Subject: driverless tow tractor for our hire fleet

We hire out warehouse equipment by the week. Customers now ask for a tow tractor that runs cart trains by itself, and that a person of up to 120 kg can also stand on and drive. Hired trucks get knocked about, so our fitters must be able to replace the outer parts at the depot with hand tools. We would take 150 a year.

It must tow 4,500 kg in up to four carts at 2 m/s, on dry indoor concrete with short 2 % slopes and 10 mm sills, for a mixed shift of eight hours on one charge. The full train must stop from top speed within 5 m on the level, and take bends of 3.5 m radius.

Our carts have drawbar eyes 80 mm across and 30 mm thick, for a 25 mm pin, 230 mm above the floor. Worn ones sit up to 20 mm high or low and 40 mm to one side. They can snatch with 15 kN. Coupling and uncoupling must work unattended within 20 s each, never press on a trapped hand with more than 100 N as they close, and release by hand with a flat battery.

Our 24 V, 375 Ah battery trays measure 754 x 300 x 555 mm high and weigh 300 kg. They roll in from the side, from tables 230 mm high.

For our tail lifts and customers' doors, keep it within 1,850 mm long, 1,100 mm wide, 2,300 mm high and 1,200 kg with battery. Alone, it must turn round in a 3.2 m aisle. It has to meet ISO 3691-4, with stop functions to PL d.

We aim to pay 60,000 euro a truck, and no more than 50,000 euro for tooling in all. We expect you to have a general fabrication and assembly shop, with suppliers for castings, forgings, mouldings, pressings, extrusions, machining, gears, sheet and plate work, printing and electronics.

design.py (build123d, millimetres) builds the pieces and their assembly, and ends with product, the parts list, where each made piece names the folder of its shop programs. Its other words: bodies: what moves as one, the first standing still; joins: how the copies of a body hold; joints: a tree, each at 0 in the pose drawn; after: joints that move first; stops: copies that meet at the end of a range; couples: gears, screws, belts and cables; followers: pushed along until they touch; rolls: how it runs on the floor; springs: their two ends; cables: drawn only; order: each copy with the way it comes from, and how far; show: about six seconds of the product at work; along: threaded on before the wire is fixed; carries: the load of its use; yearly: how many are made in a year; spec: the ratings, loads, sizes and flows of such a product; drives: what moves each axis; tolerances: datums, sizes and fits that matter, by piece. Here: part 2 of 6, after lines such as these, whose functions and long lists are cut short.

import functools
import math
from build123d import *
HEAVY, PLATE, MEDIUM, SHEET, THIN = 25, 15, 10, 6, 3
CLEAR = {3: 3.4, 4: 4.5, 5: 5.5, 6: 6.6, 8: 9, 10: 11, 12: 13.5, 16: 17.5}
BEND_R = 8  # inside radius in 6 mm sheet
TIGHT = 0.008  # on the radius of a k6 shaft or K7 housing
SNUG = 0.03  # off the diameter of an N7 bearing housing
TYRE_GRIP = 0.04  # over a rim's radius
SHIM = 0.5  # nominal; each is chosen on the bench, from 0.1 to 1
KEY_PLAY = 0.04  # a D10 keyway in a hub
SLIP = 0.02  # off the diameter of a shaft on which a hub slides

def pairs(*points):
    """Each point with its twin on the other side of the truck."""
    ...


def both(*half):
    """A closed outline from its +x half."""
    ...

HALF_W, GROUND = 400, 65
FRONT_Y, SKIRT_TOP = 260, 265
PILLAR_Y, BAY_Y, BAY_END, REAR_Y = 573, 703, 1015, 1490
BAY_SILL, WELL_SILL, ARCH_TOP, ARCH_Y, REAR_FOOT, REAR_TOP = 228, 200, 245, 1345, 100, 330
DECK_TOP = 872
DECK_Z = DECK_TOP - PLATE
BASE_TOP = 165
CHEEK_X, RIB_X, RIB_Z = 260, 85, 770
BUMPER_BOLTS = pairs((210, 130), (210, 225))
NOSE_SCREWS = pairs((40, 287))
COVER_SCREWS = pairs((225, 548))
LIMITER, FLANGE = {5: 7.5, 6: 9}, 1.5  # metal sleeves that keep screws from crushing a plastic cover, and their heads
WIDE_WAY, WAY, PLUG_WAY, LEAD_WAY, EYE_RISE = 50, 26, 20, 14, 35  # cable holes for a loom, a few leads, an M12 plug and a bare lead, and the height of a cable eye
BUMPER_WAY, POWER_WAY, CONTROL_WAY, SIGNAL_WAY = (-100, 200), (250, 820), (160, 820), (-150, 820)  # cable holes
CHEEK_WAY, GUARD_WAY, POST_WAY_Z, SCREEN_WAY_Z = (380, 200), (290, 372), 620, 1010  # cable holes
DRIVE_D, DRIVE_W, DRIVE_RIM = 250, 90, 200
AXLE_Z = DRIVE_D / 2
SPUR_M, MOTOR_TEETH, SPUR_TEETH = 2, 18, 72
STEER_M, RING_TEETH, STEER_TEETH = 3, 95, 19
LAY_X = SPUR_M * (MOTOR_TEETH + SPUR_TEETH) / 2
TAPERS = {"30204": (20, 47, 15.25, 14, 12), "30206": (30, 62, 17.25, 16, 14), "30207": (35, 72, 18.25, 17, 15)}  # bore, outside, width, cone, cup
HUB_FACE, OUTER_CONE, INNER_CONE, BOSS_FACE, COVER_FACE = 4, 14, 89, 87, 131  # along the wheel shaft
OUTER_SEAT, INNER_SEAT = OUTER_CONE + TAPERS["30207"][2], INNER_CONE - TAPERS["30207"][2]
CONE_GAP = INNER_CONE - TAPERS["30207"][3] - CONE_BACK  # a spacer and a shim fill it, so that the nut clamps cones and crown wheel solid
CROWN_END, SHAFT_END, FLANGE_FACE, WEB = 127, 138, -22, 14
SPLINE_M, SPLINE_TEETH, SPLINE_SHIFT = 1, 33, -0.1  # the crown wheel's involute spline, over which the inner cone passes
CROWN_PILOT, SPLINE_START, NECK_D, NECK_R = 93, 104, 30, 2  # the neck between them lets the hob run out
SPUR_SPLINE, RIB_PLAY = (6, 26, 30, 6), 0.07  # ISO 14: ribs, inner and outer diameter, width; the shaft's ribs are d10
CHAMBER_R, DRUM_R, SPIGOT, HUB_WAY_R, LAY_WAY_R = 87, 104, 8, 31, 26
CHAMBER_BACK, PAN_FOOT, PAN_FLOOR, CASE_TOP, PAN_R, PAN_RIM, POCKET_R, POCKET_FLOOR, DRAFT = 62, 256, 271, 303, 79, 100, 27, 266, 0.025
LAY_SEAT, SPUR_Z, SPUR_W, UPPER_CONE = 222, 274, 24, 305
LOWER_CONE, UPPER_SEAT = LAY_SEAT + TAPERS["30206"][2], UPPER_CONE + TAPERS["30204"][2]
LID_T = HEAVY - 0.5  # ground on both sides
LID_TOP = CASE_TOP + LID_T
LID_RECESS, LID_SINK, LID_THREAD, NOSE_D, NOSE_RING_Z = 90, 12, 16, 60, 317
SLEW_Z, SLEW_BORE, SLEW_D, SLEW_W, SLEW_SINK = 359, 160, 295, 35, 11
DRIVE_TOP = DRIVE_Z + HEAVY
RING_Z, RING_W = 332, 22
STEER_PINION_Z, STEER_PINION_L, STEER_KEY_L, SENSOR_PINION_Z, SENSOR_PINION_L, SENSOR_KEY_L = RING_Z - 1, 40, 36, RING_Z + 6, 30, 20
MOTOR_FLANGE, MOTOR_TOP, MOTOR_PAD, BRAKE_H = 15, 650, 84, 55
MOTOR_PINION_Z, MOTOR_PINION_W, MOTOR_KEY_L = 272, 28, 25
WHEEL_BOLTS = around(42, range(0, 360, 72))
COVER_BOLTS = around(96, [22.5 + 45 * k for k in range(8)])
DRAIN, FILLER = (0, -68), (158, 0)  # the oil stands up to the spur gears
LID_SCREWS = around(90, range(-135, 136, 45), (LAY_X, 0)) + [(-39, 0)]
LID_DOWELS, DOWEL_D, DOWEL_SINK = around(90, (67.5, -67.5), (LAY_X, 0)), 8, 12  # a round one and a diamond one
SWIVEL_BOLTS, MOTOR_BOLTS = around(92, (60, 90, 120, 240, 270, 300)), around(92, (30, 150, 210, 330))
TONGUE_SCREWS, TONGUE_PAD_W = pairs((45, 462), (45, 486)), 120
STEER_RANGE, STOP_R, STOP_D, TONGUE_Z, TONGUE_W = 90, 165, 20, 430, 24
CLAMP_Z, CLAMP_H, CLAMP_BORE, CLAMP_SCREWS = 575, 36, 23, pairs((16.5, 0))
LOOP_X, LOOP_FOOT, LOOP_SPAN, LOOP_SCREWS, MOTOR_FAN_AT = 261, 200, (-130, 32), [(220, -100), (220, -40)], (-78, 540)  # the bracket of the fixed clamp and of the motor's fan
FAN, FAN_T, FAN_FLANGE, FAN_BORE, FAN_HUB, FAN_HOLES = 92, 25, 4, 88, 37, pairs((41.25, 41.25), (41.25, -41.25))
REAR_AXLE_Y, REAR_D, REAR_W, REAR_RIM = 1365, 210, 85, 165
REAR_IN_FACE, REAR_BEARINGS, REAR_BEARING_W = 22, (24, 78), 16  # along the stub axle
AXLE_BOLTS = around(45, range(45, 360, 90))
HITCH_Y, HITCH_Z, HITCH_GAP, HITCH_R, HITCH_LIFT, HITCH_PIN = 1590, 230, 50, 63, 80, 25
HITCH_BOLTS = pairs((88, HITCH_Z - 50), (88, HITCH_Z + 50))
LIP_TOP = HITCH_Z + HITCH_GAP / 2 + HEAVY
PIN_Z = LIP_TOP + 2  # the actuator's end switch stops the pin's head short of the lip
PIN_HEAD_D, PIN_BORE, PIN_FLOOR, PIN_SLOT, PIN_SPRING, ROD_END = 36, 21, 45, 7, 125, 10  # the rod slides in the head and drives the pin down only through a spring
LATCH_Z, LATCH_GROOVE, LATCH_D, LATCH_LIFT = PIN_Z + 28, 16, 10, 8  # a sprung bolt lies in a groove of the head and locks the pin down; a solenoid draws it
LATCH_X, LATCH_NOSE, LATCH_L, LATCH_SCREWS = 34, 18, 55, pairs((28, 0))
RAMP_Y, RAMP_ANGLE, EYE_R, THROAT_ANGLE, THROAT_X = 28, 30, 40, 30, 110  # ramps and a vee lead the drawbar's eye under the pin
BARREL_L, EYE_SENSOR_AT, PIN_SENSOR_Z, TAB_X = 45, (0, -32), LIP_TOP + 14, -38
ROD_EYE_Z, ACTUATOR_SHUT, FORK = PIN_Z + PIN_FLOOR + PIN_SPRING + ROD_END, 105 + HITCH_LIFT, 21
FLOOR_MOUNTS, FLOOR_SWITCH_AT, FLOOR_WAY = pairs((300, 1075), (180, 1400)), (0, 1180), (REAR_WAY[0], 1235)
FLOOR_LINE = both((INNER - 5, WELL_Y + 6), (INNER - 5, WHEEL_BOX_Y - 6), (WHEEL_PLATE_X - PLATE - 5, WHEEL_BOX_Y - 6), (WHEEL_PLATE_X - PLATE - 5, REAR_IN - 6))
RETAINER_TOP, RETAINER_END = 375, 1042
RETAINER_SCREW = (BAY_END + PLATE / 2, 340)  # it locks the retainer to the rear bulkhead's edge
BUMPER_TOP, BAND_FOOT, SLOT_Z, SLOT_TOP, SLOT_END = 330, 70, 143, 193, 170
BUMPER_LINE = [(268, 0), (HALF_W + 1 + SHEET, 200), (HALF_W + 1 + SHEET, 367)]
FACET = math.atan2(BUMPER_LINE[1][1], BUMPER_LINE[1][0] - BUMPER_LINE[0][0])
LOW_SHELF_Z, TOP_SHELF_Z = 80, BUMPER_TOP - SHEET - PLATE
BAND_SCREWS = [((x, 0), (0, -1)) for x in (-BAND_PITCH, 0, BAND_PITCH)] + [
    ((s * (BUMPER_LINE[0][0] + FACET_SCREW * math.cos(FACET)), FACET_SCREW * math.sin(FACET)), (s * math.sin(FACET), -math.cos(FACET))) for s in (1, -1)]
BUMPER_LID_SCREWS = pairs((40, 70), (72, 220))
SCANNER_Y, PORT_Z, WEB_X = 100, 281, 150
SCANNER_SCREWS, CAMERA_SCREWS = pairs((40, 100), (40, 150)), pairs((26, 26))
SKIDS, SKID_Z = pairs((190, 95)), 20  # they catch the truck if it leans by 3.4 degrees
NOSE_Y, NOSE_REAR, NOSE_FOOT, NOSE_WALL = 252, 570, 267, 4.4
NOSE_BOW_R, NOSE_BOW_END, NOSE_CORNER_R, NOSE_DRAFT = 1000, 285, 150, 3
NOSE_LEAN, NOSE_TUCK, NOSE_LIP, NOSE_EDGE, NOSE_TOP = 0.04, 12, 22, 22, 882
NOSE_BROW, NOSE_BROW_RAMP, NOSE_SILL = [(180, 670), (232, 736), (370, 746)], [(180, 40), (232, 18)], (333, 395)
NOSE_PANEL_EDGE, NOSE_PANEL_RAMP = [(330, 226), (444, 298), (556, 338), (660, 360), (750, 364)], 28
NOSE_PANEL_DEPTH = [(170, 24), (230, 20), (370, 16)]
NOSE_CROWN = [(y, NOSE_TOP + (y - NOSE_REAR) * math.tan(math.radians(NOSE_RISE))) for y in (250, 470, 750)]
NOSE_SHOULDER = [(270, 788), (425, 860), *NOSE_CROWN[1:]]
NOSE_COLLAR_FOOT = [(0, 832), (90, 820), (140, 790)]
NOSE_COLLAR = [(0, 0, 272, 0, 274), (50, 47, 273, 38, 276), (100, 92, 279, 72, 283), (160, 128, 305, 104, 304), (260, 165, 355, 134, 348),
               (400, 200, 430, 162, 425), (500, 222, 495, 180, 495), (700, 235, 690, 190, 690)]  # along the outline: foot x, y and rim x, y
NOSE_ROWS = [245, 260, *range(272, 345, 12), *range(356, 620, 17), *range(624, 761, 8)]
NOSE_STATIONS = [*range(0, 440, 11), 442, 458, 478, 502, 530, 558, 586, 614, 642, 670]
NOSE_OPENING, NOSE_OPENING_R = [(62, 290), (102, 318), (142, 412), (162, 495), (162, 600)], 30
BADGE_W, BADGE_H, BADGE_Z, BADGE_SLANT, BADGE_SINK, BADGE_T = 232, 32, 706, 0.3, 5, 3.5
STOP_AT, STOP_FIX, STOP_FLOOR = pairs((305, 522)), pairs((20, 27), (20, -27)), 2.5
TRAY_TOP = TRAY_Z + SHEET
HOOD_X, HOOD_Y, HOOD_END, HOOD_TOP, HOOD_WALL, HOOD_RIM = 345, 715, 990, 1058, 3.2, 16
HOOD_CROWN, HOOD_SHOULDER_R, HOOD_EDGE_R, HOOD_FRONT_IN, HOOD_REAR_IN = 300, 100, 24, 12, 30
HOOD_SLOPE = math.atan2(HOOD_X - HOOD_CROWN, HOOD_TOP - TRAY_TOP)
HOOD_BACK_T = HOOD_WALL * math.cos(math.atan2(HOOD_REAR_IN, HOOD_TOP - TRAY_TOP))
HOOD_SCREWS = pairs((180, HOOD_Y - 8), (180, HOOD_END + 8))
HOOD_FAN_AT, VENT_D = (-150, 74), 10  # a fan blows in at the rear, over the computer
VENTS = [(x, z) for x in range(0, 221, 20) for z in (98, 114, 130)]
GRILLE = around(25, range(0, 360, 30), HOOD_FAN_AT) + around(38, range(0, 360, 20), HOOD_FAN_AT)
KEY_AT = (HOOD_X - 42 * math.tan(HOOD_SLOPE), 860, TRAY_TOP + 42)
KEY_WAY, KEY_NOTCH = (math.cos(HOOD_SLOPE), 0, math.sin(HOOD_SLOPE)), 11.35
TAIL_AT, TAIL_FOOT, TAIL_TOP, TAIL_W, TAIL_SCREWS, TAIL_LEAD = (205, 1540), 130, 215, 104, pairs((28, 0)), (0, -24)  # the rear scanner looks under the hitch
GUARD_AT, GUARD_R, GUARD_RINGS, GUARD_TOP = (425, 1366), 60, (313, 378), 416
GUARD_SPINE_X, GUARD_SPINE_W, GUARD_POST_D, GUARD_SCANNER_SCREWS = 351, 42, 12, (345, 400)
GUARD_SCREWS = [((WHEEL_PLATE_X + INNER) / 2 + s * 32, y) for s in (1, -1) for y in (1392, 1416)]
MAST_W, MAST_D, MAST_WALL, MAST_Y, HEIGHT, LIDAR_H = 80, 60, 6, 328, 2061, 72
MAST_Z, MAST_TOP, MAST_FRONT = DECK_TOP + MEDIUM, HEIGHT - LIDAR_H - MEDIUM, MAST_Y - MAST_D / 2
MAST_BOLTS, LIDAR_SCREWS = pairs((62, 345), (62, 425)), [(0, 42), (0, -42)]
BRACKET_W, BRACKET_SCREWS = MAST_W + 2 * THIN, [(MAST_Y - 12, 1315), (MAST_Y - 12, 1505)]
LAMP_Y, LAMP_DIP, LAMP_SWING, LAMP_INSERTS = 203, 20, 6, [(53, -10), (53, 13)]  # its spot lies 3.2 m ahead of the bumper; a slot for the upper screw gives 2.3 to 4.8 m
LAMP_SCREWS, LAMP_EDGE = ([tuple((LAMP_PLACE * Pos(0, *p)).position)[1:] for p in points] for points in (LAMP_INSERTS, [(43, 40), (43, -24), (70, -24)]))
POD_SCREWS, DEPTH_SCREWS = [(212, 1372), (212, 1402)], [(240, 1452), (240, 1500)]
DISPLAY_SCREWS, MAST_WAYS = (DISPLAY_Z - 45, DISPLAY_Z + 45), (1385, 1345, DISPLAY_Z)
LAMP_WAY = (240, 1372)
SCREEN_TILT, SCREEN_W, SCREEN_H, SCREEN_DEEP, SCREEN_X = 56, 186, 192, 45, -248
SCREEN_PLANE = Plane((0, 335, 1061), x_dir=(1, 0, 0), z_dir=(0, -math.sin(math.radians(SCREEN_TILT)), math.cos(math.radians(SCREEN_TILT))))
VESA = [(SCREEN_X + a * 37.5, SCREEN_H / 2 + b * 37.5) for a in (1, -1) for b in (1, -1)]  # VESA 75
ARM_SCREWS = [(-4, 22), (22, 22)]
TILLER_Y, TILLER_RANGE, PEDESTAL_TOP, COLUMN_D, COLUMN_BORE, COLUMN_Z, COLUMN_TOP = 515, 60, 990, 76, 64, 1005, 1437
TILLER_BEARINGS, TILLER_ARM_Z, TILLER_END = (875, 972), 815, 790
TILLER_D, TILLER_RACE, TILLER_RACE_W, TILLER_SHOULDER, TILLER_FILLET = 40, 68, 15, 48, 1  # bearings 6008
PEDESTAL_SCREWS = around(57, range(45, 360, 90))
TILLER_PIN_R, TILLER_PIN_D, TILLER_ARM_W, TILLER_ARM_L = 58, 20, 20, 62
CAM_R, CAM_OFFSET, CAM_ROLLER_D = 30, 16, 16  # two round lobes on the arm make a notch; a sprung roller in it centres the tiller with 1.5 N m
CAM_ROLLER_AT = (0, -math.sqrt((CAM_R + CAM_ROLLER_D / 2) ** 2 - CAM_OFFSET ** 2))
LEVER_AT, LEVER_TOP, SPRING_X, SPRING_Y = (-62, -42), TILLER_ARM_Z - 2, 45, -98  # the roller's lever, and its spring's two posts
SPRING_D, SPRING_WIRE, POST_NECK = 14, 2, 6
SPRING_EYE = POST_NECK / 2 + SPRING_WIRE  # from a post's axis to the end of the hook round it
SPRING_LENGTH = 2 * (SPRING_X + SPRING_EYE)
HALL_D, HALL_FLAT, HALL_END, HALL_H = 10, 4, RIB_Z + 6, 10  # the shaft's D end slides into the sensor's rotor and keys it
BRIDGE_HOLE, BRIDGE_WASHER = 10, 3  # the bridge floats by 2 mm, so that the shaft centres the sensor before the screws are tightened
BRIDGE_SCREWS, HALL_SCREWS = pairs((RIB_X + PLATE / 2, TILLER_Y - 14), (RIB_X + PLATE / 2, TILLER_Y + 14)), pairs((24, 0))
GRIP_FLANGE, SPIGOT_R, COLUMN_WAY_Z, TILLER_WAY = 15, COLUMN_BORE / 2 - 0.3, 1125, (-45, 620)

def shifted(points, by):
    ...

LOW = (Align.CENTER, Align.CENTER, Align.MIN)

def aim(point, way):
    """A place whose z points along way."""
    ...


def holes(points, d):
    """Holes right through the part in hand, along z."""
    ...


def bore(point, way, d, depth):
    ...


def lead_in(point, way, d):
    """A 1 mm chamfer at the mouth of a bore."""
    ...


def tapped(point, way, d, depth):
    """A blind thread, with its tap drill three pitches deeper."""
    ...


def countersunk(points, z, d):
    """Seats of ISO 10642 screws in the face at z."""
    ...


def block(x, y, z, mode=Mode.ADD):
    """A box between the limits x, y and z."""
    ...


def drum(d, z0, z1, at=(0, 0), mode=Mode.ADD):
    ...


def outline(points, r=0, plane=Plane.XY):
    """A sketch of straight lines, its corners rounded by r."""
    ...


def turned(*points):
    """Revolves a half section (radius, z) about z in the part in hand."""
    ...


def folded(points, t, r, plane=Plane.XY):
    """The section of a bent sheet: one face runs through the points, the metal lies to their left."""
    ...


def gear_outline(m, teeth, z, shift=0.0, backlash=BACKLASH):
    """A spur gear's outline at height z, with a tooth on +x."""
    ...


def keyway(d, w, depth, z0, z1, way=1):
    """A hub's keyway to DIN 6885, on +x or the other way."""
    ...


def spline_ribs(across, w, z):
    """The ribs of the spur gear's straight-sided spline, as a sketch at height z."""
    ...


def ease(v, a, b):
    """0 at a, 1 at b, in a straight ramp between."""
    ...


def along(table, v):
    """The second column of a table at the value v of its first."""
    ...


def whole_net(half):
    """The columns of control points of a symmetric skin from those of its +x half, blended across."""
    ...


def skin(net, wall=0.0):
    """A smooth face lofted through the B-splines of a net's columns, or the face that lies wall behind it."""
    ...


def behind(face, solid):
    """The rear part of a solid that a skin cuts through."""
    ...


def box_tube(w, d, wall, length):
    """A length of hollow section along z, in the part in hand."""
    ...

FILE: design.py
def make_actuator_lug():
    with BuildPart() as lug:
        with BuildSketch():
            Polygon((REAR_Y - HITCH_Y, -2), (-12, -2), (-12, -11), (12, -11), (12, 14), (REAR_Y - HITCH_Y, 55), align=None)
        extrude(amount=SHEET)
        holes([(0, 0)], CLEAR[6])
    return lug.part


def make_scanner_roof():
    line = [(-TAIL_W / 2, TAIL_FOOT), (-TAIL_W / 2, TAIL_TOP), (TAIL_W / 2, TAIL_TOP), (TAIL_W / 2, TAIL_FOOT)]
    with BuildPart() as roof:
        extrude(folded(line, SHEET, BEND_R, Plane.XZ), amount=TAIL_AT[1] - REAR_Y, both=True)
        with Locations((0, 0, TAIL_TOP)):
            holes(TAIL_SCREWS, CLEAR[6])
            holes([TAIL_LEAD], PLUG_WAY)
    return roof.part


# ================================================================ corner guards, about the side scanner's axis
def make_guard_base():
    with BuildPart() as plate:
        with BuildSketch():
            Circle(GUARD_R)
            Polygon((0, -30), (0, GUARD_R), (-155, GUARD_R), (-155, 10), (-100, -30), align=None)
        extrude(amount=SHEET)
        holes(shifted(GUARD_SCREWS, (-GUARD_AT[0], -GUARD_AT[1])), CLEAR[6])
    return plate.part


def make_guard_top():
    with BuildPart() as plate:
        with BuildSketch():
            Circle(GUARD_R)
            Polygon((0, -30), (0, 14), (-100, 14), (-100, -30), align=None)
        extrude(amount=SHEET)
    return plate.part


def make_guard_ring():
    spine = GUARD_SPINE_X + GUARD_SPINE_W / 2 - GUARD_AT[0]
    with BuildPart() as ring:
        with BuildSketch():
            Circle(GUARD_R)
            Circle(43, mode=Mode.SUBTRACT)
            Polygon((43, 0), (43, 70), (-70, 70), (-70, -25), (spine, -25), (spine, -11), (0, -11), (0, 0), align=None, mode=Mode.SUBTRACT)  # the scanner slides in from behind
        extrude(amount=SHEET)
    return ring.part


def make_guard_spine():
    with BuildPart() as plate:
        extrude(outline(both((GUARD_SPINE_W / 2, ARCH_TOP + SHEET), (GUARD_SPINE_W / 2, GUARD_TOP))), amount=PLATE)
        holes([(0, z) for z in GUARD_SCANNER_SCREWS], CLEAR[6])
    return plate.part


def make_guard_post():
    with BuildPart() as post:
        Cylinder(GUARD_POST_D / 2, GUARD_RINGS[1] - GUARD_RINGS[0] - SHEET, align=LOW)
    return post.part


# ================================================================ bumper
def shelf_outline(rear):
    """The inside of the bumper's bands, back to rear, with 1 mm of room at each side."""
    corner, knee = BUMPER_LINE[0][0] - SHEET * math.tan(FACET / 2), BUMPER_LINE[1][1] + SHEET * math.tan(math.pi / 4 - FACET / 2)
    with BuildSketch() as sketch:
        Polygon(*both((corner, SHEET), (HALF_W, knee - math.tan(FACET)), (HALF_W, rear)), align=None)
        fillet([v for v in sketch.vertices() if v.Y < rear - 1], BEND_R + 4)
    return sketch.sketch


def band_threads():
    for (x, y), (u, v) in BAND_SCREWS:
        tapped((x - u * SHEET, y - v * SHEET, PLATE / 2), (-u, -v, 0), 6, 12)


def make_lower_shelf():
    with BuildPart() as shelf:
        extrude(shelf_outline(FRONT_Y), amount=PLATE)
        band_threads()
        holes(SKIDS, 12)
    return shelf.part


def make_upper_shelf():
    with BuildPart() as shelf:
        extrude(shelf_outline(NOSE_Y - 4), amount=PLATE)
        extrude(outline([(185, 50), (250, 50), (345, 190), (345, 210), (185, 210)], 12), amount=PLATE, mode=Mode.SUBTRACT)  # hand holes
        extrude(outline([(-185, 50), (-250, 50), (-345, 190), (-345, 210), (-185, 210)], 12), amount=PLATE, mode=Mode.SUBTRACT)
        block((-58, 58), (195, NOSE_Y), (0, PLATE), Mode.SUBTRACT)  # with the lid off, a key reaches the nose's screws
        band_threads()
        holes(BUMPER_LID_SCREWS, 6)
        countersunk(SCANNER_SCREWS + CAMERA_SCREWS, PLATE, 6)
    return shelf.part


def make_bumper_back():
    with BuildPart() as plate:
        extrude(outline(both((250, LOW_SHELF_Z + PLATE), (250, SKIRT_TOP - 3))), amount=PLATE)
        holes(BUMPER_BOLTS, CLEAR[12])
        holes([BUMPER_WAY], WIDE_WAY)
    return plate.part


def make_bumper_web():
    back, foot = FRONT_Y - PLATE, LOW_SHELF_Z + PLATE
    with BuildPart() as plate:
        extrude(outline([(175, foot), (back, foot), (back, TOP_SHELF_Z), (70, TOP_SHELF_Z), (70, 280), (175, SLOT_TOP + 10)]), amount=PLATE)
    return plate.part


def band(z0, z1):
    """A band of the bumper between two heights, in the part in hand."""
    line = [(-x, y) for x, y in BUMPER_LINE[::-1]] + BUMPER_LINE
    extrude(folded(line, SHEET, BEND_R, Plane.XY.offset(z0)), amount=z1 - z0)


def band_holes(z):
    for (x, y), (u, v) in BAND_SCREWS:
        bore((x, y, z), (-u, -v, 0), CLEAR[6], SHEET)


def make_upper_band():
    end = Vector(BUMPER_LINE[0]) + Vector(math.cos(FACET), math.sin(FACET)) * SLOT_END
    out = Vector(math.sin(FACET), -math.cos(FACET)) * 20
    with BuildPart() as sheet:
        band(SLOT_Z + 0.5, BUMPER_TOP - SHEET)
        slot = both((BUMPER_LINE[0][0] + 20, -20), tuple(end + out)[:2], tuple(end - out)[:2])
        extrude(outline(slot, plane=Plane.XY.offset(SLOT_Z)), amount=SLOT_TOP - SLOT_Z, mode=Mode.SUBTRACT)  # the scanner's slot
        extrude(outline(both((33, PORT_Z - 15), (33, PORT_Z + 15)), 6, Plane.XZ), amount=-SHEET, mode=Mode.SUBTRACT)  # the camera's port
        band_holes(TOP_SHELF_Z + PLATE / 2)
    return sheet.part


def make_lower_band():
    with BuildPart() as sheet:
        band(BAND_FOOT, SLOT_Z)
        band_holes(LOW_SHELF_Z + PLATE / 2)
    return sheet.part


def make_bumper_lid():
    gap, bow = 3, math.asin(NOSE_BOW_END / NOSE_BOW_R)
    centre = ((NOSE_BOW_R - NOSE_CORNER_R) * math.sin(bow), NOSE_Y + NOSE_BOW_R - (NOSE_BOW_R - NOSE_CORNER_R) * math.cos(bow))
    with BuildPart() as lid:
        with BuildSketch() as sketch:
            Polygon(*both(*BUMPER_LINE), align=None)
            fillet([v for v in sketch.vertices() if v.Y < BUMPER_LINE[2][1] - 1], BEND_R + SHEET)
            with BuildLine():  # it follows the nose
                front = CenterArc((0, NOSE_Y + NOSE_BOW_R), NOSE_BOW_R + gap, 270 - math.degrees(bow), 2 * math.degrees(bow))
                right = CenterArc(centre, NOSE_CORNER_R + gap, 270 + math.degrees(bow), 70)
                left = CenterArc((-centre[0], centre[1]), NOSE_CORNER_R + gap, 270 - math.degrees(bow), -70)
                Line(right @ 1, left @ 1)
            make_face(mode=Mode.SUBTRACT)
        extrude(amount=SHEET)
        holes(BUMPER_LID_SCREWS, CLEAR[6])
    return lid.part


def make_skid():
    high = LOW_SHELF_Z - SKID_Z
    with BuildPart() as skid:
        turned((CLEAR[12] / 2, high), (CLEAR[12] / 2, high - PLATE), (10, high - PLATE), (10, 0), (27, 0), (35, 8), (35, high))
    return skid.part


# ================================================================ covers, vacuum formed
def nose_plan(s):
    """The nose's outline from above, s from its middle."""
    bow = math.asin(NOSE_BOW_END / NOSE_BOW_R)
    corner = math.radians(90 - NOSE_DRAFT) - bow
    first, rest = min(s / NOSE_BOW_R, bow), max(s - NOSE_BOW_R * bow - NOSE_CORNER_R * corner, 0)
    turn = first + corner * ease(s, NOSE_BOW_R * bow, NOSE_BOW_R * bow + NOSE_CORNER_R * corner)
    x = NOSE_BOW_R * math.sin(first) + NOSE_CORNER_R * (math.sin(turn) - math.sin(first)) + rest * math.cos(turn)
    return x, NOSE_Y + NOSE_BOW_R * (1 - math.cos(first)) + NOSE_CORNER_R * (math.cos(first) - math.cos(turn)) + rest * math.sin(turn)


def nose_wall(s, z):
    """A point of the nose's upright wall, with its lean, tucked corners, sunken panel, badge recess, screw flat and side lips."""
    x, y = nose_plan(s)
    lean = NOSE_LEAN * max(z - BUMPER_TOP, 0) * ease(y, NOSE_REAR, NOSE_Y + 60)
    brow = along(NOSE_BROW, x)
    panel = min(ease(z, brow, brow - along(NOSE_BROW_RAMP, x)), ease(z, *NOSE_SILL), ease(along(NOSE_PANEL_EDGE, z) - x, 0, NOSE_PANEL_RAMP))
    badge = min(ease(BADGE_H / 2 + 14 - abs(z - BADGE_Z), 0, 4), ease(BADGE_W / 2 + 22 + (z - BADGE_Z) * BADGE_SLANT - x, 0, 4))
    flat = max(FRONT_Y - NOSE_WALL - y, 0) * ease(z, BUMPER_TOP + 3, BUMPER_TOP - 9)
    lip = min(0.85 * (HALF_W - x), NOSE_LIP) * ease(z, NOSE_FOOT + 42, NOSE_FOOT + 14) * ease(y, 300, 360)
    tuck = NOSE_TUCK * ease(z, BUMPER_TOP, 800) * ease(x, 250, 380) * ease(y, NOSE_REAR, 420)
    return Vector(x + lip - tuck, y + lean + panel * along(NOSE_PANEL_DEPTH, x) + badge * BADGE_SINK + flat, z)


@functools.cache
def nose_net():
    """Each column runs up the nose's wall, over the shoulder, up the collar and in over the top."""
    columns = []
    for s in NOSE_STATIONS:
        edge = nose_wall(s, 800)
        edge.Z = along(NOSE_SHOULDER, edge.Y)
        foot, rim = (Vector(*[along([(row[0], row[k]) for row in NOSE_COLLAR], s) for k in ks]) for ks in ((1, 2), (3, 4)))
        foot.Z, rim.Z = max(along(NOSE_SHOULDER, foot.Y), along(NOSE_COLLAR_FOOT, s)), along(NOSE_CROWN, rim.Y)
        end = NOSE_REAR + 35 + max(edge.Y - NOSE_REAR, 0)
        corners = [nose_wall(s, NOSE_ROWS[-1]), edge, foot, rim, Vector(0.3 * rim.X, end, along(NOSE_CROWN, end))]
        column = [nose_wall(s, z) for z in NOSE_ROWS[:-1]]
        for a, b in zip(corners, corners[1:]):
            f = min(NOSE_EDGE / (b - a).length, 0.28)
            column += [a + (b - a) * t for t in (0, f, 0.5, 1 - f)]
        columns.append(column + corners[-1:])
    return whole_net(columns)


def nose_body(inset, past):
    """The nose as a solid, inset by a wall or not; it runs on past its foot and its rear edge."""
    return behind(skin(nose_net(), inset), Solid.make_box(900, NOSE_REAR + past - 200, 700, Plane((-450, 200, NOSE_FOOT - past))))


def make_nose_cover():
    with BuildPart() as cover:
        add(nose_body(0, 0))
        add(nose_body(NOSE_WALL, 5), mode=Mode.SUBTRACT, clean=False)
        extrude(outline(both(*NOSE_OPENING), NOSE_OPENING_R, Plane.XY.offset(DECK_Z)), amount=40, mode=Mode.SUBTRACT, clean=False)  # the collar round the deck
        for (x, y), d in nose_top_holes():
            drum(d, DECK_TOP, NOSE_TOP + 5, (x, y), Mode.SUBTRACT)
        for x, z in NOSE_SCREWS:
            bore((x, NOSE_Y, z), (0, 1, 0), LIMITER[6] + 1, 12)
    return cover.part


def nose_top_holes():
    return [(p, LIMITER[6] + 2) for p in COVER_SCREWS] + [(p, LEAD_WAY) for p in STOP_AT] + [(p, 5) for at in STOP_AT for p in shifted(STOP_FIX, at)]


def make_badge():
    slant = BADGE_SLANT * BADGE_H / 2
    with BuildPart() as badge:
        with BuildSketch(Plane.XY.offset(-BADGE_H)):
            with Locations((0, NOSE_BOW_R)):
                Circle(NOSE_BOW_R + BADGE_T)
                Circle(NOSE_BOW_R, mode=Mode.SUBTRACT)
        extrude(amount=2 * BADGE_H)
        extrude(outline(both((BADGE_W / 2 - slant, -BADGE_H / 2), (BADGE_W / 2 + slant, BADGE_H / 2)), 3, Plane.XZ), amount=20, both=True, mode=Mode.INTERSECT)
    return badge.part


def make_cover_pad():
    with BuildPart() as pad:
        Cylinder(15, SHEET, align=LOW)
        holes([(0, 0)], LIMITER[6] + 1)
    return pad.part


def hood_body(inset):
    """The hood as a solid, inset by a wall or not."""
    height, x = HOOD_TOP - TRAY_TOP - inset, HOOD_X - inset / math.cos(HOOD_SLOPE)
    rise = height / (HOOD_TOP - TRAY_TOP)
    with BuildPart() as hood:
        with BuildSketch(Plane.XZ.offset(-HOOD_END)) as section:
            Polygon(*both((x, 0), (x - height * math.tan(HOOD_SLOPE), height)), align=None)
            fillet(section.vertices().group_by(Axis.Y)[-1], HOOD_SHOULDER_R - inset)
        extrude(amount=HOOD_END - HOOD_Y)
        front, rear = HOOD_Y + inset, HOOD_END - inset
        extrude(outline([(front, 0), (rear, 0), (rear - HOOD_REAR_IN * rise, height), (front + HOOD_FRONT_IN * rise, height)], plane=Plane.YZ), amount=HALF_W, both=True, mode=Mode.INTERSECT)
        ends = hood.faces().sort_by(Axis.Y)
        fillet([e for face in (ends[0], ends[-1]) for e in face.edges() if e.center().Z > 1], HOOD_EDGE_R - inset)
    return hood.part


def make_hood():
    with BuildPart() as hood:
        add(hood_body(0))
        block((-HOOD_X - HOOD_RIM, HOOD_X + HOOD_RIM), (HOOD_Y - HOOD_RIM, HOOD_END + HOOD_RIM), (0, HOOD_WALL))
        add(hood_body(HOOD_WALL), mode=Mode.SUBTRACT)
        for size in sorted({d for _, _, d in hood_holes()}):
            with Locations(*[aim(at - way, way) for at, way, d in hood_holes() if d == size]):
                Cylinder(size / 2, HOOD_WALL + 2, align=LOW, mode=Mode.SUBTRACT)
    return hood.part


def hood_back(x, z):
    """A place on the inside of the hood's rear wall, with z pointing out."""
    height = HOOD_TOP - TRAY_TOP
    return Plane((x, HOOD_END - HOOD_WALL - HOOD_REAR_IN * z / height, z), x_dir=(-1, 0, 0), z_dir=(0, height, HOOD_REAR_IN)).location


def hood_holes():
    """Place, way and size of the holes for screws, fan and vents, and for a 22 mm panel switch with its notch."""
    key, inward = Vector(KEY_AT) - Vector(0, 0, TRAY_TOP), -Vector(KEY_WAY)
    back = [(hood_back(*at), VENT_D) for at in VENTS + GRILLE] + [(hood_back(*HOOD_FAN_AT) * Pos(*at), CLEAR[4]) for at in FAN_HOLES]
    return ([(Vector(*at, HOOD_WALL), Vector(0, 0, -1), LIMITER[5] + 0.5) for at in HOOD_SCREWS] + [(key + Vector(0, KEY_NOTCH, 0), inward, 3.2), (key, inward, 22.3)]
            + [((at * Pos(0, 0, HOOD_BACK_T)).position, -at.z_axis.direction, d) for at, d in back])


# ================================================================ drive unit
def about_axle(*points, mode=Mode.ADD):
    """Revolves a half section (x, radius) about the wheel shaft."""
    revolve(outline([(x, AXLE_Z + r) for x, r in points], plane=Plane.XZ), axis=Axis((0, 0, AXLE_Z), (1, 0, 0)), mode=mode)


def about_upright(x, *points, mode=Mode.ADD):
    """Revolves a half section (radius, z) about the upright axis at x."""
    revolve(outline([(x + r, z) for r, z in points], plane=Plane.XZ), axis=Axis((x, 0, 0), (0, 0, 1)), mode=mode)


def case_outside(stock=0.0):
    """The gear case's outer body, which parts at y = 0; its machined faces stand out by stock, roofed for draft."""
    ridge, reach = (DRAFT * 110 if stock else 0), 110
    hub, cover, top = HUB_FACE - stock, COVER_FACE + stock, CASE_TOP + stock
    with BuildPart() as barrel:
        about_axle((-10, 0), (-10, 46), (44, 49), (48, 54), (55, 91), (60, 97), (104, 97), (111, DRUM_R), (145, DRUM_R), (145, 0))
        extrude(outline([(hub - ridge, 0), (hub, -reach), (cover, -reach), (cover + ridge, 0), (cover, reach), (hub, reach)]), amount=CASE_TOP, mode=Mode.INTERSECT)
    with BuildPart() as case:
        about_upright(LAY_X, (0, PAN_FOOT), (81, PAN_FOOT), (89, PAN_FOOT + 8), (90, 274), (PAN_RIM, 280), (PAN_RIM, 320), (0, 320))
        about_upright(0, (0, PAN_FOOT), (43, PAN_FOOT), (51, PAN_FOOT + 8), (51, 320), (0, 320))
        low = PAN_FOOT + DRAFT * reach
        extrude(outline([(0, PAN_FOOT), (reach, low), (reach, top), (0, top + ridge), (-reach, top), (-reach, low)], plane=Plane.YZ), amount=200, both=True, mode=Mode.INTERSECT)
        with BuildSketch(Plane.XY.offset(195)):
            with Locations((LAY_X, 0)):
                Ellipse(39, 54)
        extrude(amount=PAN_FOOT + 5 - 195)
        add(barrel.part)
    return case.part


def case_core(stock=0.0, prints=0.0):
    """The room that the sand core leaves in the gear case; stock stays on the boss, and prints run out of the openings."""
    with BuildPart() as core:
        about_axle((HUB_FACE - 1.2 * prints, 0), (HUB_FACE - prints, HUB_WAY_R), (BOSS_FACE + stock, HUB_WAY_R), (BOSS_FACE + stock, 44), (CHAMBER_BACK + 4, 46), (CHAMBER_BACK, 50),
                   (CHAMBER_BACK, CHAMBER_R - 7), (CHAMBER_BACK + 5, CHAMBER_R - 2), (COVER_FACE + prints, CHAMBER_R - 2), (COVER_FACE + 1.5 * prints, 0))
        about_upright(LAY_X, (0, 195), (LAY_WAY_R, 195), (LAY_WAY_R, PAN_FLOOR), (PAN_R - 4, PAN_FLOOR), (PAN_R, PAN_FLOOR + 4), (PAN_R, CASE_TOP + prints), (0, CASE_TOP + 1.5 * prints))
        about_upright(0, (0, POCKET_FLOOR), (POCKET_R - 4, POCKET_FLOOR), (POCKET_R, POCKET_FLOOR + 4), (POCKET_R, CASE_TOP + prints), (0, CASE_TOP + 1.2 * prints))
    return core.part


def dowel_hole(point, way, depth):
    """A blind reamed hole, drilled 2 deeper."""
    bore(point, way, DOWEL_D, depth)
    bore(point, way, DOWEL_D - 0.2, depth + 2)


def make_gear_case():
    cup, lay_cup = TAPERS["30207"][1] - SNUG, TAPERS["30206"][1]
    with BuildPart() as case:
        add(case_outside())
        add(case_core(), mode=Mode.SUBTRACT)
        bore((HUB_FACE, 0, AXLE_Z), (1, 0, 0), cup, OUTER_SEAT - HUB_FACE)  # seal and wheel-side bearing
        bore((BOSS_FACE, 0, AXLE_Z), (-1, 0, 0), cup, BOSS_FACE - INNER_SEAT)
        bore((COVER_FACE, 0, AXLE_Z), (-1, 0, 0), 2 * CHAMBER_R, SPIGOT + 1)
        bore((LAY_X, 0, PAN_FLOOR), (0, 0, -1), lay_cup, PAN_FLOOR - LAY_SEAT + SHIM)  # H7: the cup lifts out for a change of shim
        bore((LAY_X, 0, PAN_FLOOR), (0, 0, -1), lay_cup + 4, PAN_FLOOR - LOWER_CONE)
        lead_in((LAY_X, 0, LOWER_CONE), (0, 0, -1), lay_cup)
        lead_in((BOSS_FACE, 0, AXLE_Z), (-1, 0, 0), cup)
        lead_in((HUB_FACE, 0, AXLE_Z), (1, 0, 0), cup)
        lead_in((COVER_FACE, 0, AXLE_Z), (-1, 0, 0), 2 * CHAMBER_R)
        for y, z in COVER_BOLTS:
            tapped((COVER_FACE, y, AXLE_Z + z), (-1, 0, 0), 6, 12)
        for x, y in LID_SCREWS:
            tapped((x, y, CASE_TOP), (0, 0, -1), 8, LID_THREAD)
        for x, y in LID_DOWELS:
            dowel_hole((x, y, CASE_TOP), (0, 0, -1), DOWEL_SINK)
    return case.part


def lid_outline():
    with BuildSketch() as sketch:
        Circle(110)
        with Locations((LAY_X, 0)):
            Circle(PAN_RIM + 1)
    return sketch.sketch


def make_case_lid():
    cup = TAPERS["30204"][1]
    with BuildPart() as lid:
        extrude(lid_outline(), amount=LID_T)
        holes([(0, 0)], NOSE_D)  # pilot of the motor's nose
        drum(cup, 0, UPPER_SEAT + SHIM - CASE_TOP, (LAY_X, 0), Mode.SUBTRACT)  # H7: the lid lifts off the cup for a change of shim
        drum(38, 0, UPPER_SEAT + SHIM - CASE_TOP + 1, (LAY_X, 0), Mode.SUBTRACT)
        drum(LID_RECESS, LID_T - 4, LID_T, mode=Mode.SUBTRACT)  # pilot of the ring gear
        lead_in((LAY_X, 0, 0), (0, 0, 1), cup)
        lead_in((0, 0, LID_T - 4), (0, 0, -1), NOSE_D)
        holes([FILLER], 12)
        holes(SWIVEL_BOLTS + MOTOR_BOLTS, 10)
        for x, y in LID_DOWELS:
            dowel_hole((x, y, 0), (0, 0, 1), DOWEL_SINK + 2)
        with Locations(*[(*p, LID_T) for p in LID_SCREWS]):
            CounterBoreHole(CLEAR[8] / 2, 7.5, LID_SINK)
    return lid.part


def make_case_cover():
    seat, groove = CHAMBER_R - 0.03, CHAMBER_R - 2.4
    with BuildPart() as cover:
        turned((0, 10), (30, 10), (30, -SPIGOT), (seat - 1, -SPIGOT), (seat, 1 - SPIGOT), (seat, -6), (groove, -6), (groove, -2), (seat, -2), (seat, 0),
               (DRUM_R, 0), (DRUM_R, 9), (DRUM_R - 1, 10), (82, 10), (78, 15), (0, 15))
        holes(COVER_BOLTS, CLEAR[6])
        holes([DRAIN], 12)
    return cover.part


def lock_thread(start, end):
    """The half section of an M30 x 1.5 thread with its relief and chamfer."""
    return [(13.9, start), (13.9, start + 3), (15, start + 3), (15, end - 1.2), (13.8, end), (0, end)]


def make_wheel_shaft():
    pilot, neck, thread_start = (TAPERS["30207"][0] - SLIP) / 2, NECK_D / 2, CROWN_END - 3
    with BuildPart() as shaft:
        turned((0, FLANGE_FACE - 12), (24, FLANGE_FACE - 12), (24.98, FLANGE_FACE - 11), (24.98, FLANGE_FACE), (56, FLANGE_FACE), (56, -6), (25, -6), (25, OUTER_CONE - 1), (24, OUTER_CONE),
               (17.5 + TIGHT, OUTER_CONE), (17.5 + TIGHT, INNER_CONE - 2), (pilot, INNER_CONE - 1), (pilot, CROWN_PILOT), (neck, CROWN_PILOT), (neck, thread_start), *lock_thread(thread_start, SHAFT_END))
        extrude(gear_outline(SPLINE_M, SPLINE_TEETH, SPLINE_START, SPLINE_SHIFT), amount=thread_start - SPLINE_START, dir=(0, 0, 1))
        fillet([edge for edge in shaft.edges().filter_by_position(Axis.Z, CROWN_PILOT - 1, CROWN_PILOT + 1) if edge.radius < neck + 0.1], NECK_R)
        holes(WHEEL_BOLTS, 12)
    return shaft.part


def make_drive_hub():
    rim, half = DRIVE_RIM / 2 + TYRE_GRIP, DRIVE_W / 2
    with BuildPart() as hub:
        turned((25, FLANGE_FACE - WEB), (84, FLANGE_FACE - WEB), (90, -half), (rim - 1, -half), (rim, 1 - half), (rim, half - 1), (rim - 1, half), (90, half),
               (88, FLANGE_FACE + 6), (82, FLANGE_FACE), (25.5, FLANGE_FACE), (25, FLANGE_FACE - 0.5))
        holes(WHEEL_BOLTS, CLEAR[12])
    return hub.part


def make_spur_gear():
    _, inner, outer, w = SPUR_SPLINE
    with BuildPart() as gear:
        extrude(gear_outline(SPUR_M, SPUR_TEETH, 0), amount=SPUR_W, dir=(0, 0, 1))
        drum(42, 0, UPPER_CONE - SPUR_Z)
        holes([(0, 0)], inner)
        extrude(spline_ribs(outer + 0.5, w + KEY_PLAY, 0), amount=UPPER_CONE - SPUR_Z, mode=Mode.SUBTRACT)
    return gear.part


def make_motor_pinion():
    with BuildPart() as gear:
        extrude(gear_outline(SPUR_M, MOTOR_TEETH, 0), amount=MOTOR_PINION_W, dir=(0, 0, 1))
        holes([(0, 0)], 15)
        keyway(15, 5, 2.3, 0, MOTOR_PINION_W)
    return gear.part


def sleeve(bore_d, d, length):
    """A spacer sleeve with broken edges, in the part in hand."""
    r, c = bore_d / 2, 0.5
    turned((r, c), (r + c, 0), (d / 2 - c, 0), (d / 2, c), (d / 2, length - c), (d / 2 - c, length), (r + c, length), (r, length - c))


def make_gear_spacer():
    with BuildPart() as spacer:
        sleeve(30.2, 38, SPUR_Z - LOWER_CONE)
    return spacer.part


def make_cone_spacer():
    with BuildPart() as spacer:
        sleeve(TAPERS["30207"][0] + 0.2, 44, CONE_GAP - SHIM)
    return spacer.part


def make_ring_gear():
    low, top, pilot = RING_Z - LID_TOP, SLEW_Z - LID_TOP, SLEW_BORE / 2 - 0.02
    with BuildPart() as gear:
        extrude(gear_outline(STEER_M, RING_TEETH, low), amount=RING_W, dir=(0, 0, 1))
        turned((0, -3.5), (LID_RECESS / 2 - 0.53, -3.5), (LID_RECESS / 2 - 0.03, -3), (LID_RECESS / 2 - 0.03, 0), (105, 0), (105, top), (pilot, top), (pilot, top + 7), (pilot - 1, top + 8), (0, top + 8))
        holes([(0, 0)], NOSE_D + 6)
        holes(SWIVEL_BOLTS + MOTOR_BOLTS, CLEAR[10])
    return gear.part


def make_steering_pinion():
    with BuildPart() as gear:
        extrude(gear_outline(STEER_M, STEER_TEETH, 0), amount=RING_W + 2, dir=(0, 0, 1))
        drum(42, 0, STEER_PINION_L)
        holes([(0, 0)], 20)
        keyway(20, 6, 2.8, 0, STEER_PINION_L)
    return gear.part


def make_sensor_pinion():
    with BuildPart() as gear:
        extrude(gear_outline(STEER_M, STEER_TEETH, 0), amount=14, dir=(0, 0, 1))
        drum(34, 0, SENSOR_PINION_L)
        holes([(0, 0)], 10)
        keyway(10, 3, 1.4, 0, SENSOR_PINION_L)
    return gear.part

def make_stop_tongue():
    half = TONGUE_PAD_W / 2
    with BuildPart() as bracket:
        extrude(folded([(-STOP_R - 12, TONGUE_Z), (-MOTOR_PAD, TONGUE_Z), (-MOTOR_PAD, 500)], SHEET, BEND_R, Plane.YZ), amount=half, both=True)
        tongue = both((TONGUE_W / 2, -STOP_R - 12), (TONGUE_W / 2, 15 - STOP_R), (half, -MOTOR_PAD - 20), (half, 0))
        extrude(outline(tongue), amount=MOTOR_TOP, mode=Mode.INTERSECT)  # it meets the steering stops
        for x, z in TONGUE_SCREWS:
            bore((x, -MOTOR_PAD, z), (0, -1, 0), CLEAR[6], SHEET)
    return bracket.part


def make_loop_bracket():
    line = [(LOOP_X + SHEET, CLAMP_Z + 22), (LOOP_X + SHEET, DRIVE_TOP), (LOOP_FOOT, DRIVE_TOP)]
    with BuildPart() as bracket:
        extrude(folded(line[::-1], SHEET, BEND_R, Plane.XZ.offset(-LOOP_SPAN[1])), amount=LOOP_SPAN[1] - LOOP_SPAN[0])
        holes([(*at, DRIVE_TOP) for at in LOOP_SCREWS], CLEAR[8])
        for points, d in (([MOTOR_FAN_AT], FAN_BORE), (shifted(FAN_HOLES, MOTOR_FAN_AT), CLEAR[4]), (shifted(CLAMP_SCREWS, (0, CLAMP_Z)), 6)):
            for y, z in points:
                bore((LOOP_X, y, z), (1, 0, 0), d, SHEET)
    return bracket.part


# ================================================================ rear wheels, hitch, floor and battery bay
def make_stub_axle():
    nut = REAR_BEARINGS[1] + REAR_BEARING_W
    with BuildPart() as axle:
        turned((0, -14), (19, -14), (20, -13), (20, 0), (58, 0), (58, 14), (22, 14), (19, 17), (19, REAR_BEARINGS[0]), (15, REAR_BEARINGS[0]), (15, nut - 3), *lock_thread(nut - 3, nut + 11))
        holes(AXLE_BOLTS, 10)
    return axle.part


def make_rear_hub():
    a, b, rim, seat = REAR_IN_FACE, REAR_IN_FACE + REAR_W, REAR_RIM / 2 + TYRE_GRIP, (62 - SNUG) / 2
    low, high = REAR_BEARINGS[0] + REAR_BEARING_W, REAR_BEARINGS[1]
    with BuildPart() as hub:
        turned((31.5, a), (rim - 1, a), (rim, a + 1), (rim, b - 1), (rim - 1, b), (72, b), (62, b - 11), (31.5, b - 11), (seat, b - 11.5), (seat, high), (27, high), (27, low), (seat, low), (seat, a + 0.5))
    return hub.part


def make_wheel_spacer():
    with BuildPart() as spacer:
        sleeve(30.2, 38, REAR_BEARINGS[1] - REAR_BEARINGS[0] - REAR_BEARING_W)
    return spacer.part


def make_hitch_plate():
    with BuildPart() as plate:
        extrude(outline(both((120, HITCH_Z - 80), (120, HITCH_Z + 80)), 14), amount=HEAVY)
        holes(HITCH_BOLTS, CLEAR[16])
    return plate.part


def make_hitch_lip():
    with BuildPart() as lip:
        with BuildSketch():
            with BuildLine():
                Polyline((HITCH_R, 0), (HITCH_R - 8, REAR_Y + HEAVY - HITCH_Y), (8 - HITCH_R, REAR_Y + HEAVY - HITCH_Y), (-HITCH_R, 0))
                ThreePointArc((-HITCH_R, 0), (0, HITCH_R), (HITCH_R, 0))
            make_face()
        extrude(amount=HEAVY)
        split(bisect_by=Plane((0, RAMP_Y, HEAVY), z_dir=Vector(0, 0, 1).rotate(Axis.X, -RAMP_ANGLE)), keep=Keep.BOTTOM)
        holes([(0, 0)], HITCH_PIN + 1)
        holes([EYE_SENSOR_AT], 12)
    return lip.part


def make_hitch_throat():
    apex = -EYE_R / math.cos(math.radians(THROAT_ANGLE))
    tip = apex + THROAT_X * math.tan(math.radians(THROAT_ANGLE))
    with BuildPart() as vee:
        extrude(folded([(THROAT_X, tip), (0, apex), (-THROAT_X, tip)], SHEET, BEND_R), amount=HITCH_GAP)
    return vee.part


def make_sensor_tab():
    with BuildPart() as tab:
        extrude(outline(both((14, LIP_TOP), (14, PIN_SENSOR_Z + 14))), amount=SHEET)
        holes([(0, PIN_SENSOR_Z)], 12.5)
    return tab.part


def make_latch_tab():
    with BuildPart() as tab:
        extrude(outline(both((38, LIP_TOP - LATCH_Z), (38, 10), (26, 22))), amount=MEDIUM)
        holes([(0, 0)], LATCH_NOSE + 0.4)
        holes(LATCH_SCREWS, 5)
    return tab.part


def make_hitch_pin():
    tip, r, head, eye = HITCH_Z - HITCH_GAP / 2 - HEAVY - PIN_Z, HITCH_PIN / 2, PIN_HEAD_D / 2, ROD_EYE_Z - PIN_Z
    low, high = (LATCH_Z - PIN_Z + s * LATCH_GROOVE / 2 for s in (-1, 1))
    with BuildPart() as pin:  # with the latch's knob pulled, a hand lifts it by its head
        turned((0, tip), (r - 3, tip), (r, tip + 5), (r, 0), (head - 1, 0), (head, 1), (head, low), (r, low), (r, high), (head, high), (head, eye + 12), (head - 1, eye + 13), (0, eye + 13))
        drum(PIN_BORE, PIN_FLOOR, eye + 13, mode=Mode.SUBTRACT)
        with BuildSketch(Plane.YZ):
            with Locations((0, eye - HITCH_LIFT / 2)):
                SlotOverall(HITCH_LIFT + 6, PIN_SLOT, rotation=90)  # the rod's cross pin runs down it if the pin is held up
        extrude(amount=head, both=True, mode=Mode.SUBTRACT)
    return pin.part


def make_hitch_spring():
    with BuildPart() as spring:
        Cylinder(9, PIN_SPRING, align=LOW)
        holes([(0, 0)], 15.2)
    return spring.part


def make_floor_plate():
    with BuildPart() as plate:
        extrude(outline(FLOOR_LINE, 10), amount=SHEET)
        holes(FLOOR_MOUNTS, CLEAR[6])
    return plate.part


def make_floor_mat():
    with BuildPart() as mat:
        extrude(outline(FLOOR_LINE, 10), amount=SHEET)
        holes(FLOOR_MOUNTS, 16)
    return mat.part


def make_retainer():
    with BuildPart() as plate:
        extrude(outline([(BAY_Y + 3, BAY_SILL), (RETAINER_END, BAY_SILL), (RETAINER_END, RETAINER_TOP), (BAY_Y + 3, RETAINER_TOP)], 8), amount=PLATE)
        with BuildSketch():
            with Locations((885, 322)):
                SlotOverall(100, 26)  # hand hole
        extrude(amount=PLATE, mode=Mode.SUBTRACT)
        holes([RETAINER_SCREW], CLEAR[8])
    return plate.part


def make_retainer_tongue():
    with BuildPart() as plate:
        extrude(outline([(BAY_Y + 2, BASE_TOP + 2), (BAY_END - 2, BASE_TOP + 2), (BAY_END - 2, 295), (BAY_Y + 2, 295)], 8), amount=SHEET)
    return plate.part


# ================================================================ mast
def arm_threads():
    """Where the screen arm's screws enter the mast's side."""
    return [SCREEN_PLANE.from_local_coords((-MAST_W / 2, u, n)) for u, n in ARM_SCREWS]


def make_mast():
    with BuildPart() as tube:
        box_tube(MAST_W, MAST_D, MAST_WALL, MAST_TOP - MAST_Z)
        for z in MAST_WAYS:
            bore((0, -MAST_D / 2, z - MAST_Z), (0, 1, 0), PLUG_WAY, MAST_WALL)
        for y, z in BRACKET_SCREWS:
            bore((MAST_W / 2, y - MAST_Y, z - MAST_Z), (-1, 0, 0), 6, MAST_W)
        for z in DISPLAY_SCREWS:
            bore((0, -MAST_D / 2, z - MAST_Z), (0, 1, 0), CLEAR[6], MAST_WALL)
            bore((0, MAST_D / 2, z - MAST_Z), (0, -1, 0), 11, MAST_WALL)  # the screw's head passes
        for p in arm_threads():
            bore(p - Vector(0, MAST_Y, MAST_Z), (1, 0, 0), 6, MAST_WALL)
        bore((-MAST_W / 2, 0, SCREEN_WAY_Z - MAST_Z), (1, 0, 0), PLUG_WAY, MAST_WALL)  # the screen's lead
    return tube.part


def make_mast_foot():
    with BuildPart() as plate:
        extrude(outline(both((52, MAST_FRONT - 4), (78, 322), (78, 445)), 6), amount=MEDIUM)
        holes(MAST_BOLTS, CLEAR[10])
        holes([(0, MAST_Y)], MAST_D - 2 * MAST_WALL)
    return plate.part


def make_mast_gusset():
    with BuildPart() as plate:
        extrude(outline([(0, 0), (84, 0), (84, 10), (10, 125), (0, 125)]), amount=MEDIUM)
    return plate.part


def make_mast_cap():
    with BuildPart() as cap:
        Cylinder(56, MEDIUM, align=LOW)
        holes([(0, 0)], 24)
        holes(LIDAR_SCREWS, CLEAR[6])
    return cap.part


def make_sensor_bracket():
    back = MAST_Y + 4
    with BuildPart() as bracket:
        extrude(outline([(back, 1525), (222, 1525), (222, 1432), (196, 1416), (196, 1356), (232, 1325), *LAMP_EDGE, (280, 1295), (back, 1295)], 4), amount=THIN)
        holes(LAMP_SCREWS[:1] + POD_SCREWS + DEPTH_SCREWS, CLEAR[5])
        with BuildSketch():
            SlotArc(CenterArc(LAMP_SCREWS[0], math.dist(*LAMP_SCREWS), 90 + LAMP_DIP - LAMP_SWING, 2 * LAMP_SWING, mode=Mode.PRIVATE), CLEAR[5])  # the lamp swings about its lower screws
        extrude(amount=THIN, mode=Mode.SUBTRACT)
        holes(BRACKET_SCREWS, CLEAR[6])
        holes([LAMP_WAY], LEAD_WAY)
    return bracket.part


def make_screen_arm():
    side = -MAST_W / 2
    with BuildPart() as arm:
        extrude(folded([(SCREEN_X - 52, -SHEET), (side, -SHEET), (side, 38)], SHEET, BEND_R, Plane.XZ.offset(-150)), amount=170)
        extrude(outline([(side, -20), (side, 30), (SCREEN_X + 90, 30), (SCREEN_X + 52, 68), (SCREEN_X + 52, 148), (SCREEN_X - 52, 148), (SCREEN_X - 52, 30), (SCREEN_X, -20)]), amount=50, both=True, mode=Mode.INTERSECT)
        holes(VESA, CLEAR[4])
        holes([(SCREEN_X, SCREEN_H / 2)], PLUG_WAY)
        for u, n in ARM_SCREWS:
            bore((side, u, n), (-1, 0, 0), CLEAR[6], SHEET)
    return arm.part


def make_screen_housing():
    t, w, h = 2, SCREEN_W / 2, SCREEN_H / 2
    with BuildPart() as tray:
        extrude(folded([(-w, SCREEN_DEEP), (-w, 0), (w, 0), (w, SCREEN_DEEP)], t, t, Plane.XZ), amount=h - 3 * t, both=True)
        extrude(folded([(-h, SCREEN_DEEP), (-h, 0), (h, 0), (h, SCREEN_DEEP)], t, t, Plane.YZ), amount=w - 3 * t, both=True)
        holes(shifted(VESA, (-SCREEN_X, -h)), CLEAR[4])
        holes([(0, 0)], PLUG_WAY)
    return tray.part


# ================================================================ tiller
def make_pedestal():
    low, high = TILLER_BEARINGS[0] + TILLER_RACE_W - DECK_TOP, TILLER_BEARINGS[1] - DECK_TOP
    top, seat, mouth, shoulder = PEDESTAL_TOP - DECK_TOP, TILLER_RACE / 2 - TIGHT, TILLER_RACE / 2 + 0.5, TILLER_RACE / 2 - 3
    with BuildPart() as post:
        turned((mouth, 0), (67, 0), (67, 9), (66, 10), (48, 10), (48, top - 1), (47, top), (mouth, top), (seat, top - 0.5), (seat, high), (shoulder, high), (shoulder, low), (seat, low), (seat, 0.5))
        holes(PEDESTAL_SCREWS, CLEAR[8])
    return post.part


def make_tiller_shaft():
    r, end, shoulder, plug, arm_top = TILLER_D / 2, (HALL_D - SLIP) / 2, TILLER_BEARINGS[1] + TILLER_RACE_W, SPIGOT_R, TILLER_ARM_Z + PLATE
    with BuildPart() as shaft:
        turned((0, HALL_END), (end - 0.5, HALL_END), (end, HALL_END + 0.5), (end, TILLER_END), (6.7, TILLER_END), (8, TILLER_END + 1.3), (8, TILLER_ARM_Z - 3), (6.7, TILLER_ARM_Z - 3), (6.7, TILLER_ARM_Z + 1), (10, TILLER_ARM_Z + 1), (10, arm_top + 3),
               (r - 1, arm_top + 3), (r, arm_top + 5), (r, shoulder), (TILLER_SHOULDER / 2, shoulder), (TILLER_SHOULDER / 2, PEDESTAL_TOP + 3), (COLUMN_D / 2, PEDESTAL_TOP + 3),
               (COLUMN_D / 2, COLUMN_Z), (plug, COLUMN_Z), (plug, COLUMN_Z + 14), (plug - 1, COLUMN_Z + 15), (0, COLUMN_Z + 15))
        fillet(shaft.edges().filter_by_position(Axis.Z, shoulder - 1, shoulder + 1).sort_by(SortBy.RADIUS)[0], TILLER_FILLET)
        block((8.5, 12), (-10, 10), (TILLER_ARM_Z, arm_top + 1), Mode.SUBTRACT)  # flat for the arm
        block((HALL_FLAT, HALL_D), (-10, 10), (HALL_END, TILLER_END - 1), Mode.SUBTRACT)  # and in line with it, for the sensor
    return shaft.part


def make_tiller_spacer():
    with BuildPart() as spacer:
        sleeve(TILLER_D + 0.2, TILLER_SHOULDER, TILLER_BEARINGS[0] - TILLER_ARM_Z - PLATE)
    return spacer.part


def make_bearing_spacer():
    with BuildPart() as spacer:
        sleeve(TILLER_D + 0.2, TILLER_SHOULDER, TILLER_BEARINGS[1] - TILLER_BEARINGS[0] - TILLER_RACE_W)
    return spacer.part


def make_tiller_arm():
    with BuildPart() as arm:
        with BuildSketch():
            with Locations(*pairs((CAM_OFFSET, 0))):
                Circle(CAM_R)
            Polygon(*both((TILLER_ARM_W / 2, 0), (TILLER_ARM_W / 2, TILLER_ARM_L)), align=None)
            with BuildSketch(mode=Mode.SUBTRACT):
                Circle(10.1)
                Polygon((8.6, -11), (11, -11), (11, 11), (8.6, 11), align=None, mode=Mode.SUBTRACT)
        extrude(amount=PLATE)
    return arm.part


def make_centring_lever():
    with BuildPart() as lever:
        with BuildSketch():
            Polygon(LEVER_AT, (-SPRING_X, SPRING_Y), CAM_ROLLER_AT, align=None)
            offset(amount=12)
        extrude(amount=MEDIUM)
        holes([LEVER_AT], 12)
        holes([CAM_ROLLER_AT], 6)
    return lever.part


def make_centring_spring():
    with BuildPart() as spring:
        Cylinder(SPRING_D / 2, SPRING_LENGTH, align=LOW)
        holes([(0, 0)], SPRING_D - 2 * SPRING_WIRE)
        for z in (SPRING_EYE, SPRING_LENGTH - SPRING_EYE):
            bore((0, -SPRING_D / 2, z), (0, 1, 0), POST_NECK + 0.1, SPRING_D)  # its hooks, round the posts
    return spring.part


def make_sensor_bridge():
    with BuildPart() as plate:
        extrude(outline(both((RIB_X + PLATE + 6, -27), (RIB_X + PLATE + 6, 27)), 5), amount=SHEET)
        holes(shifted(BRIDGE_SCREWS, (0, -TILLER_Y)), BRIDGE_HOLE)
        holes(HALL_SCREWS, 5)
    return plate.part
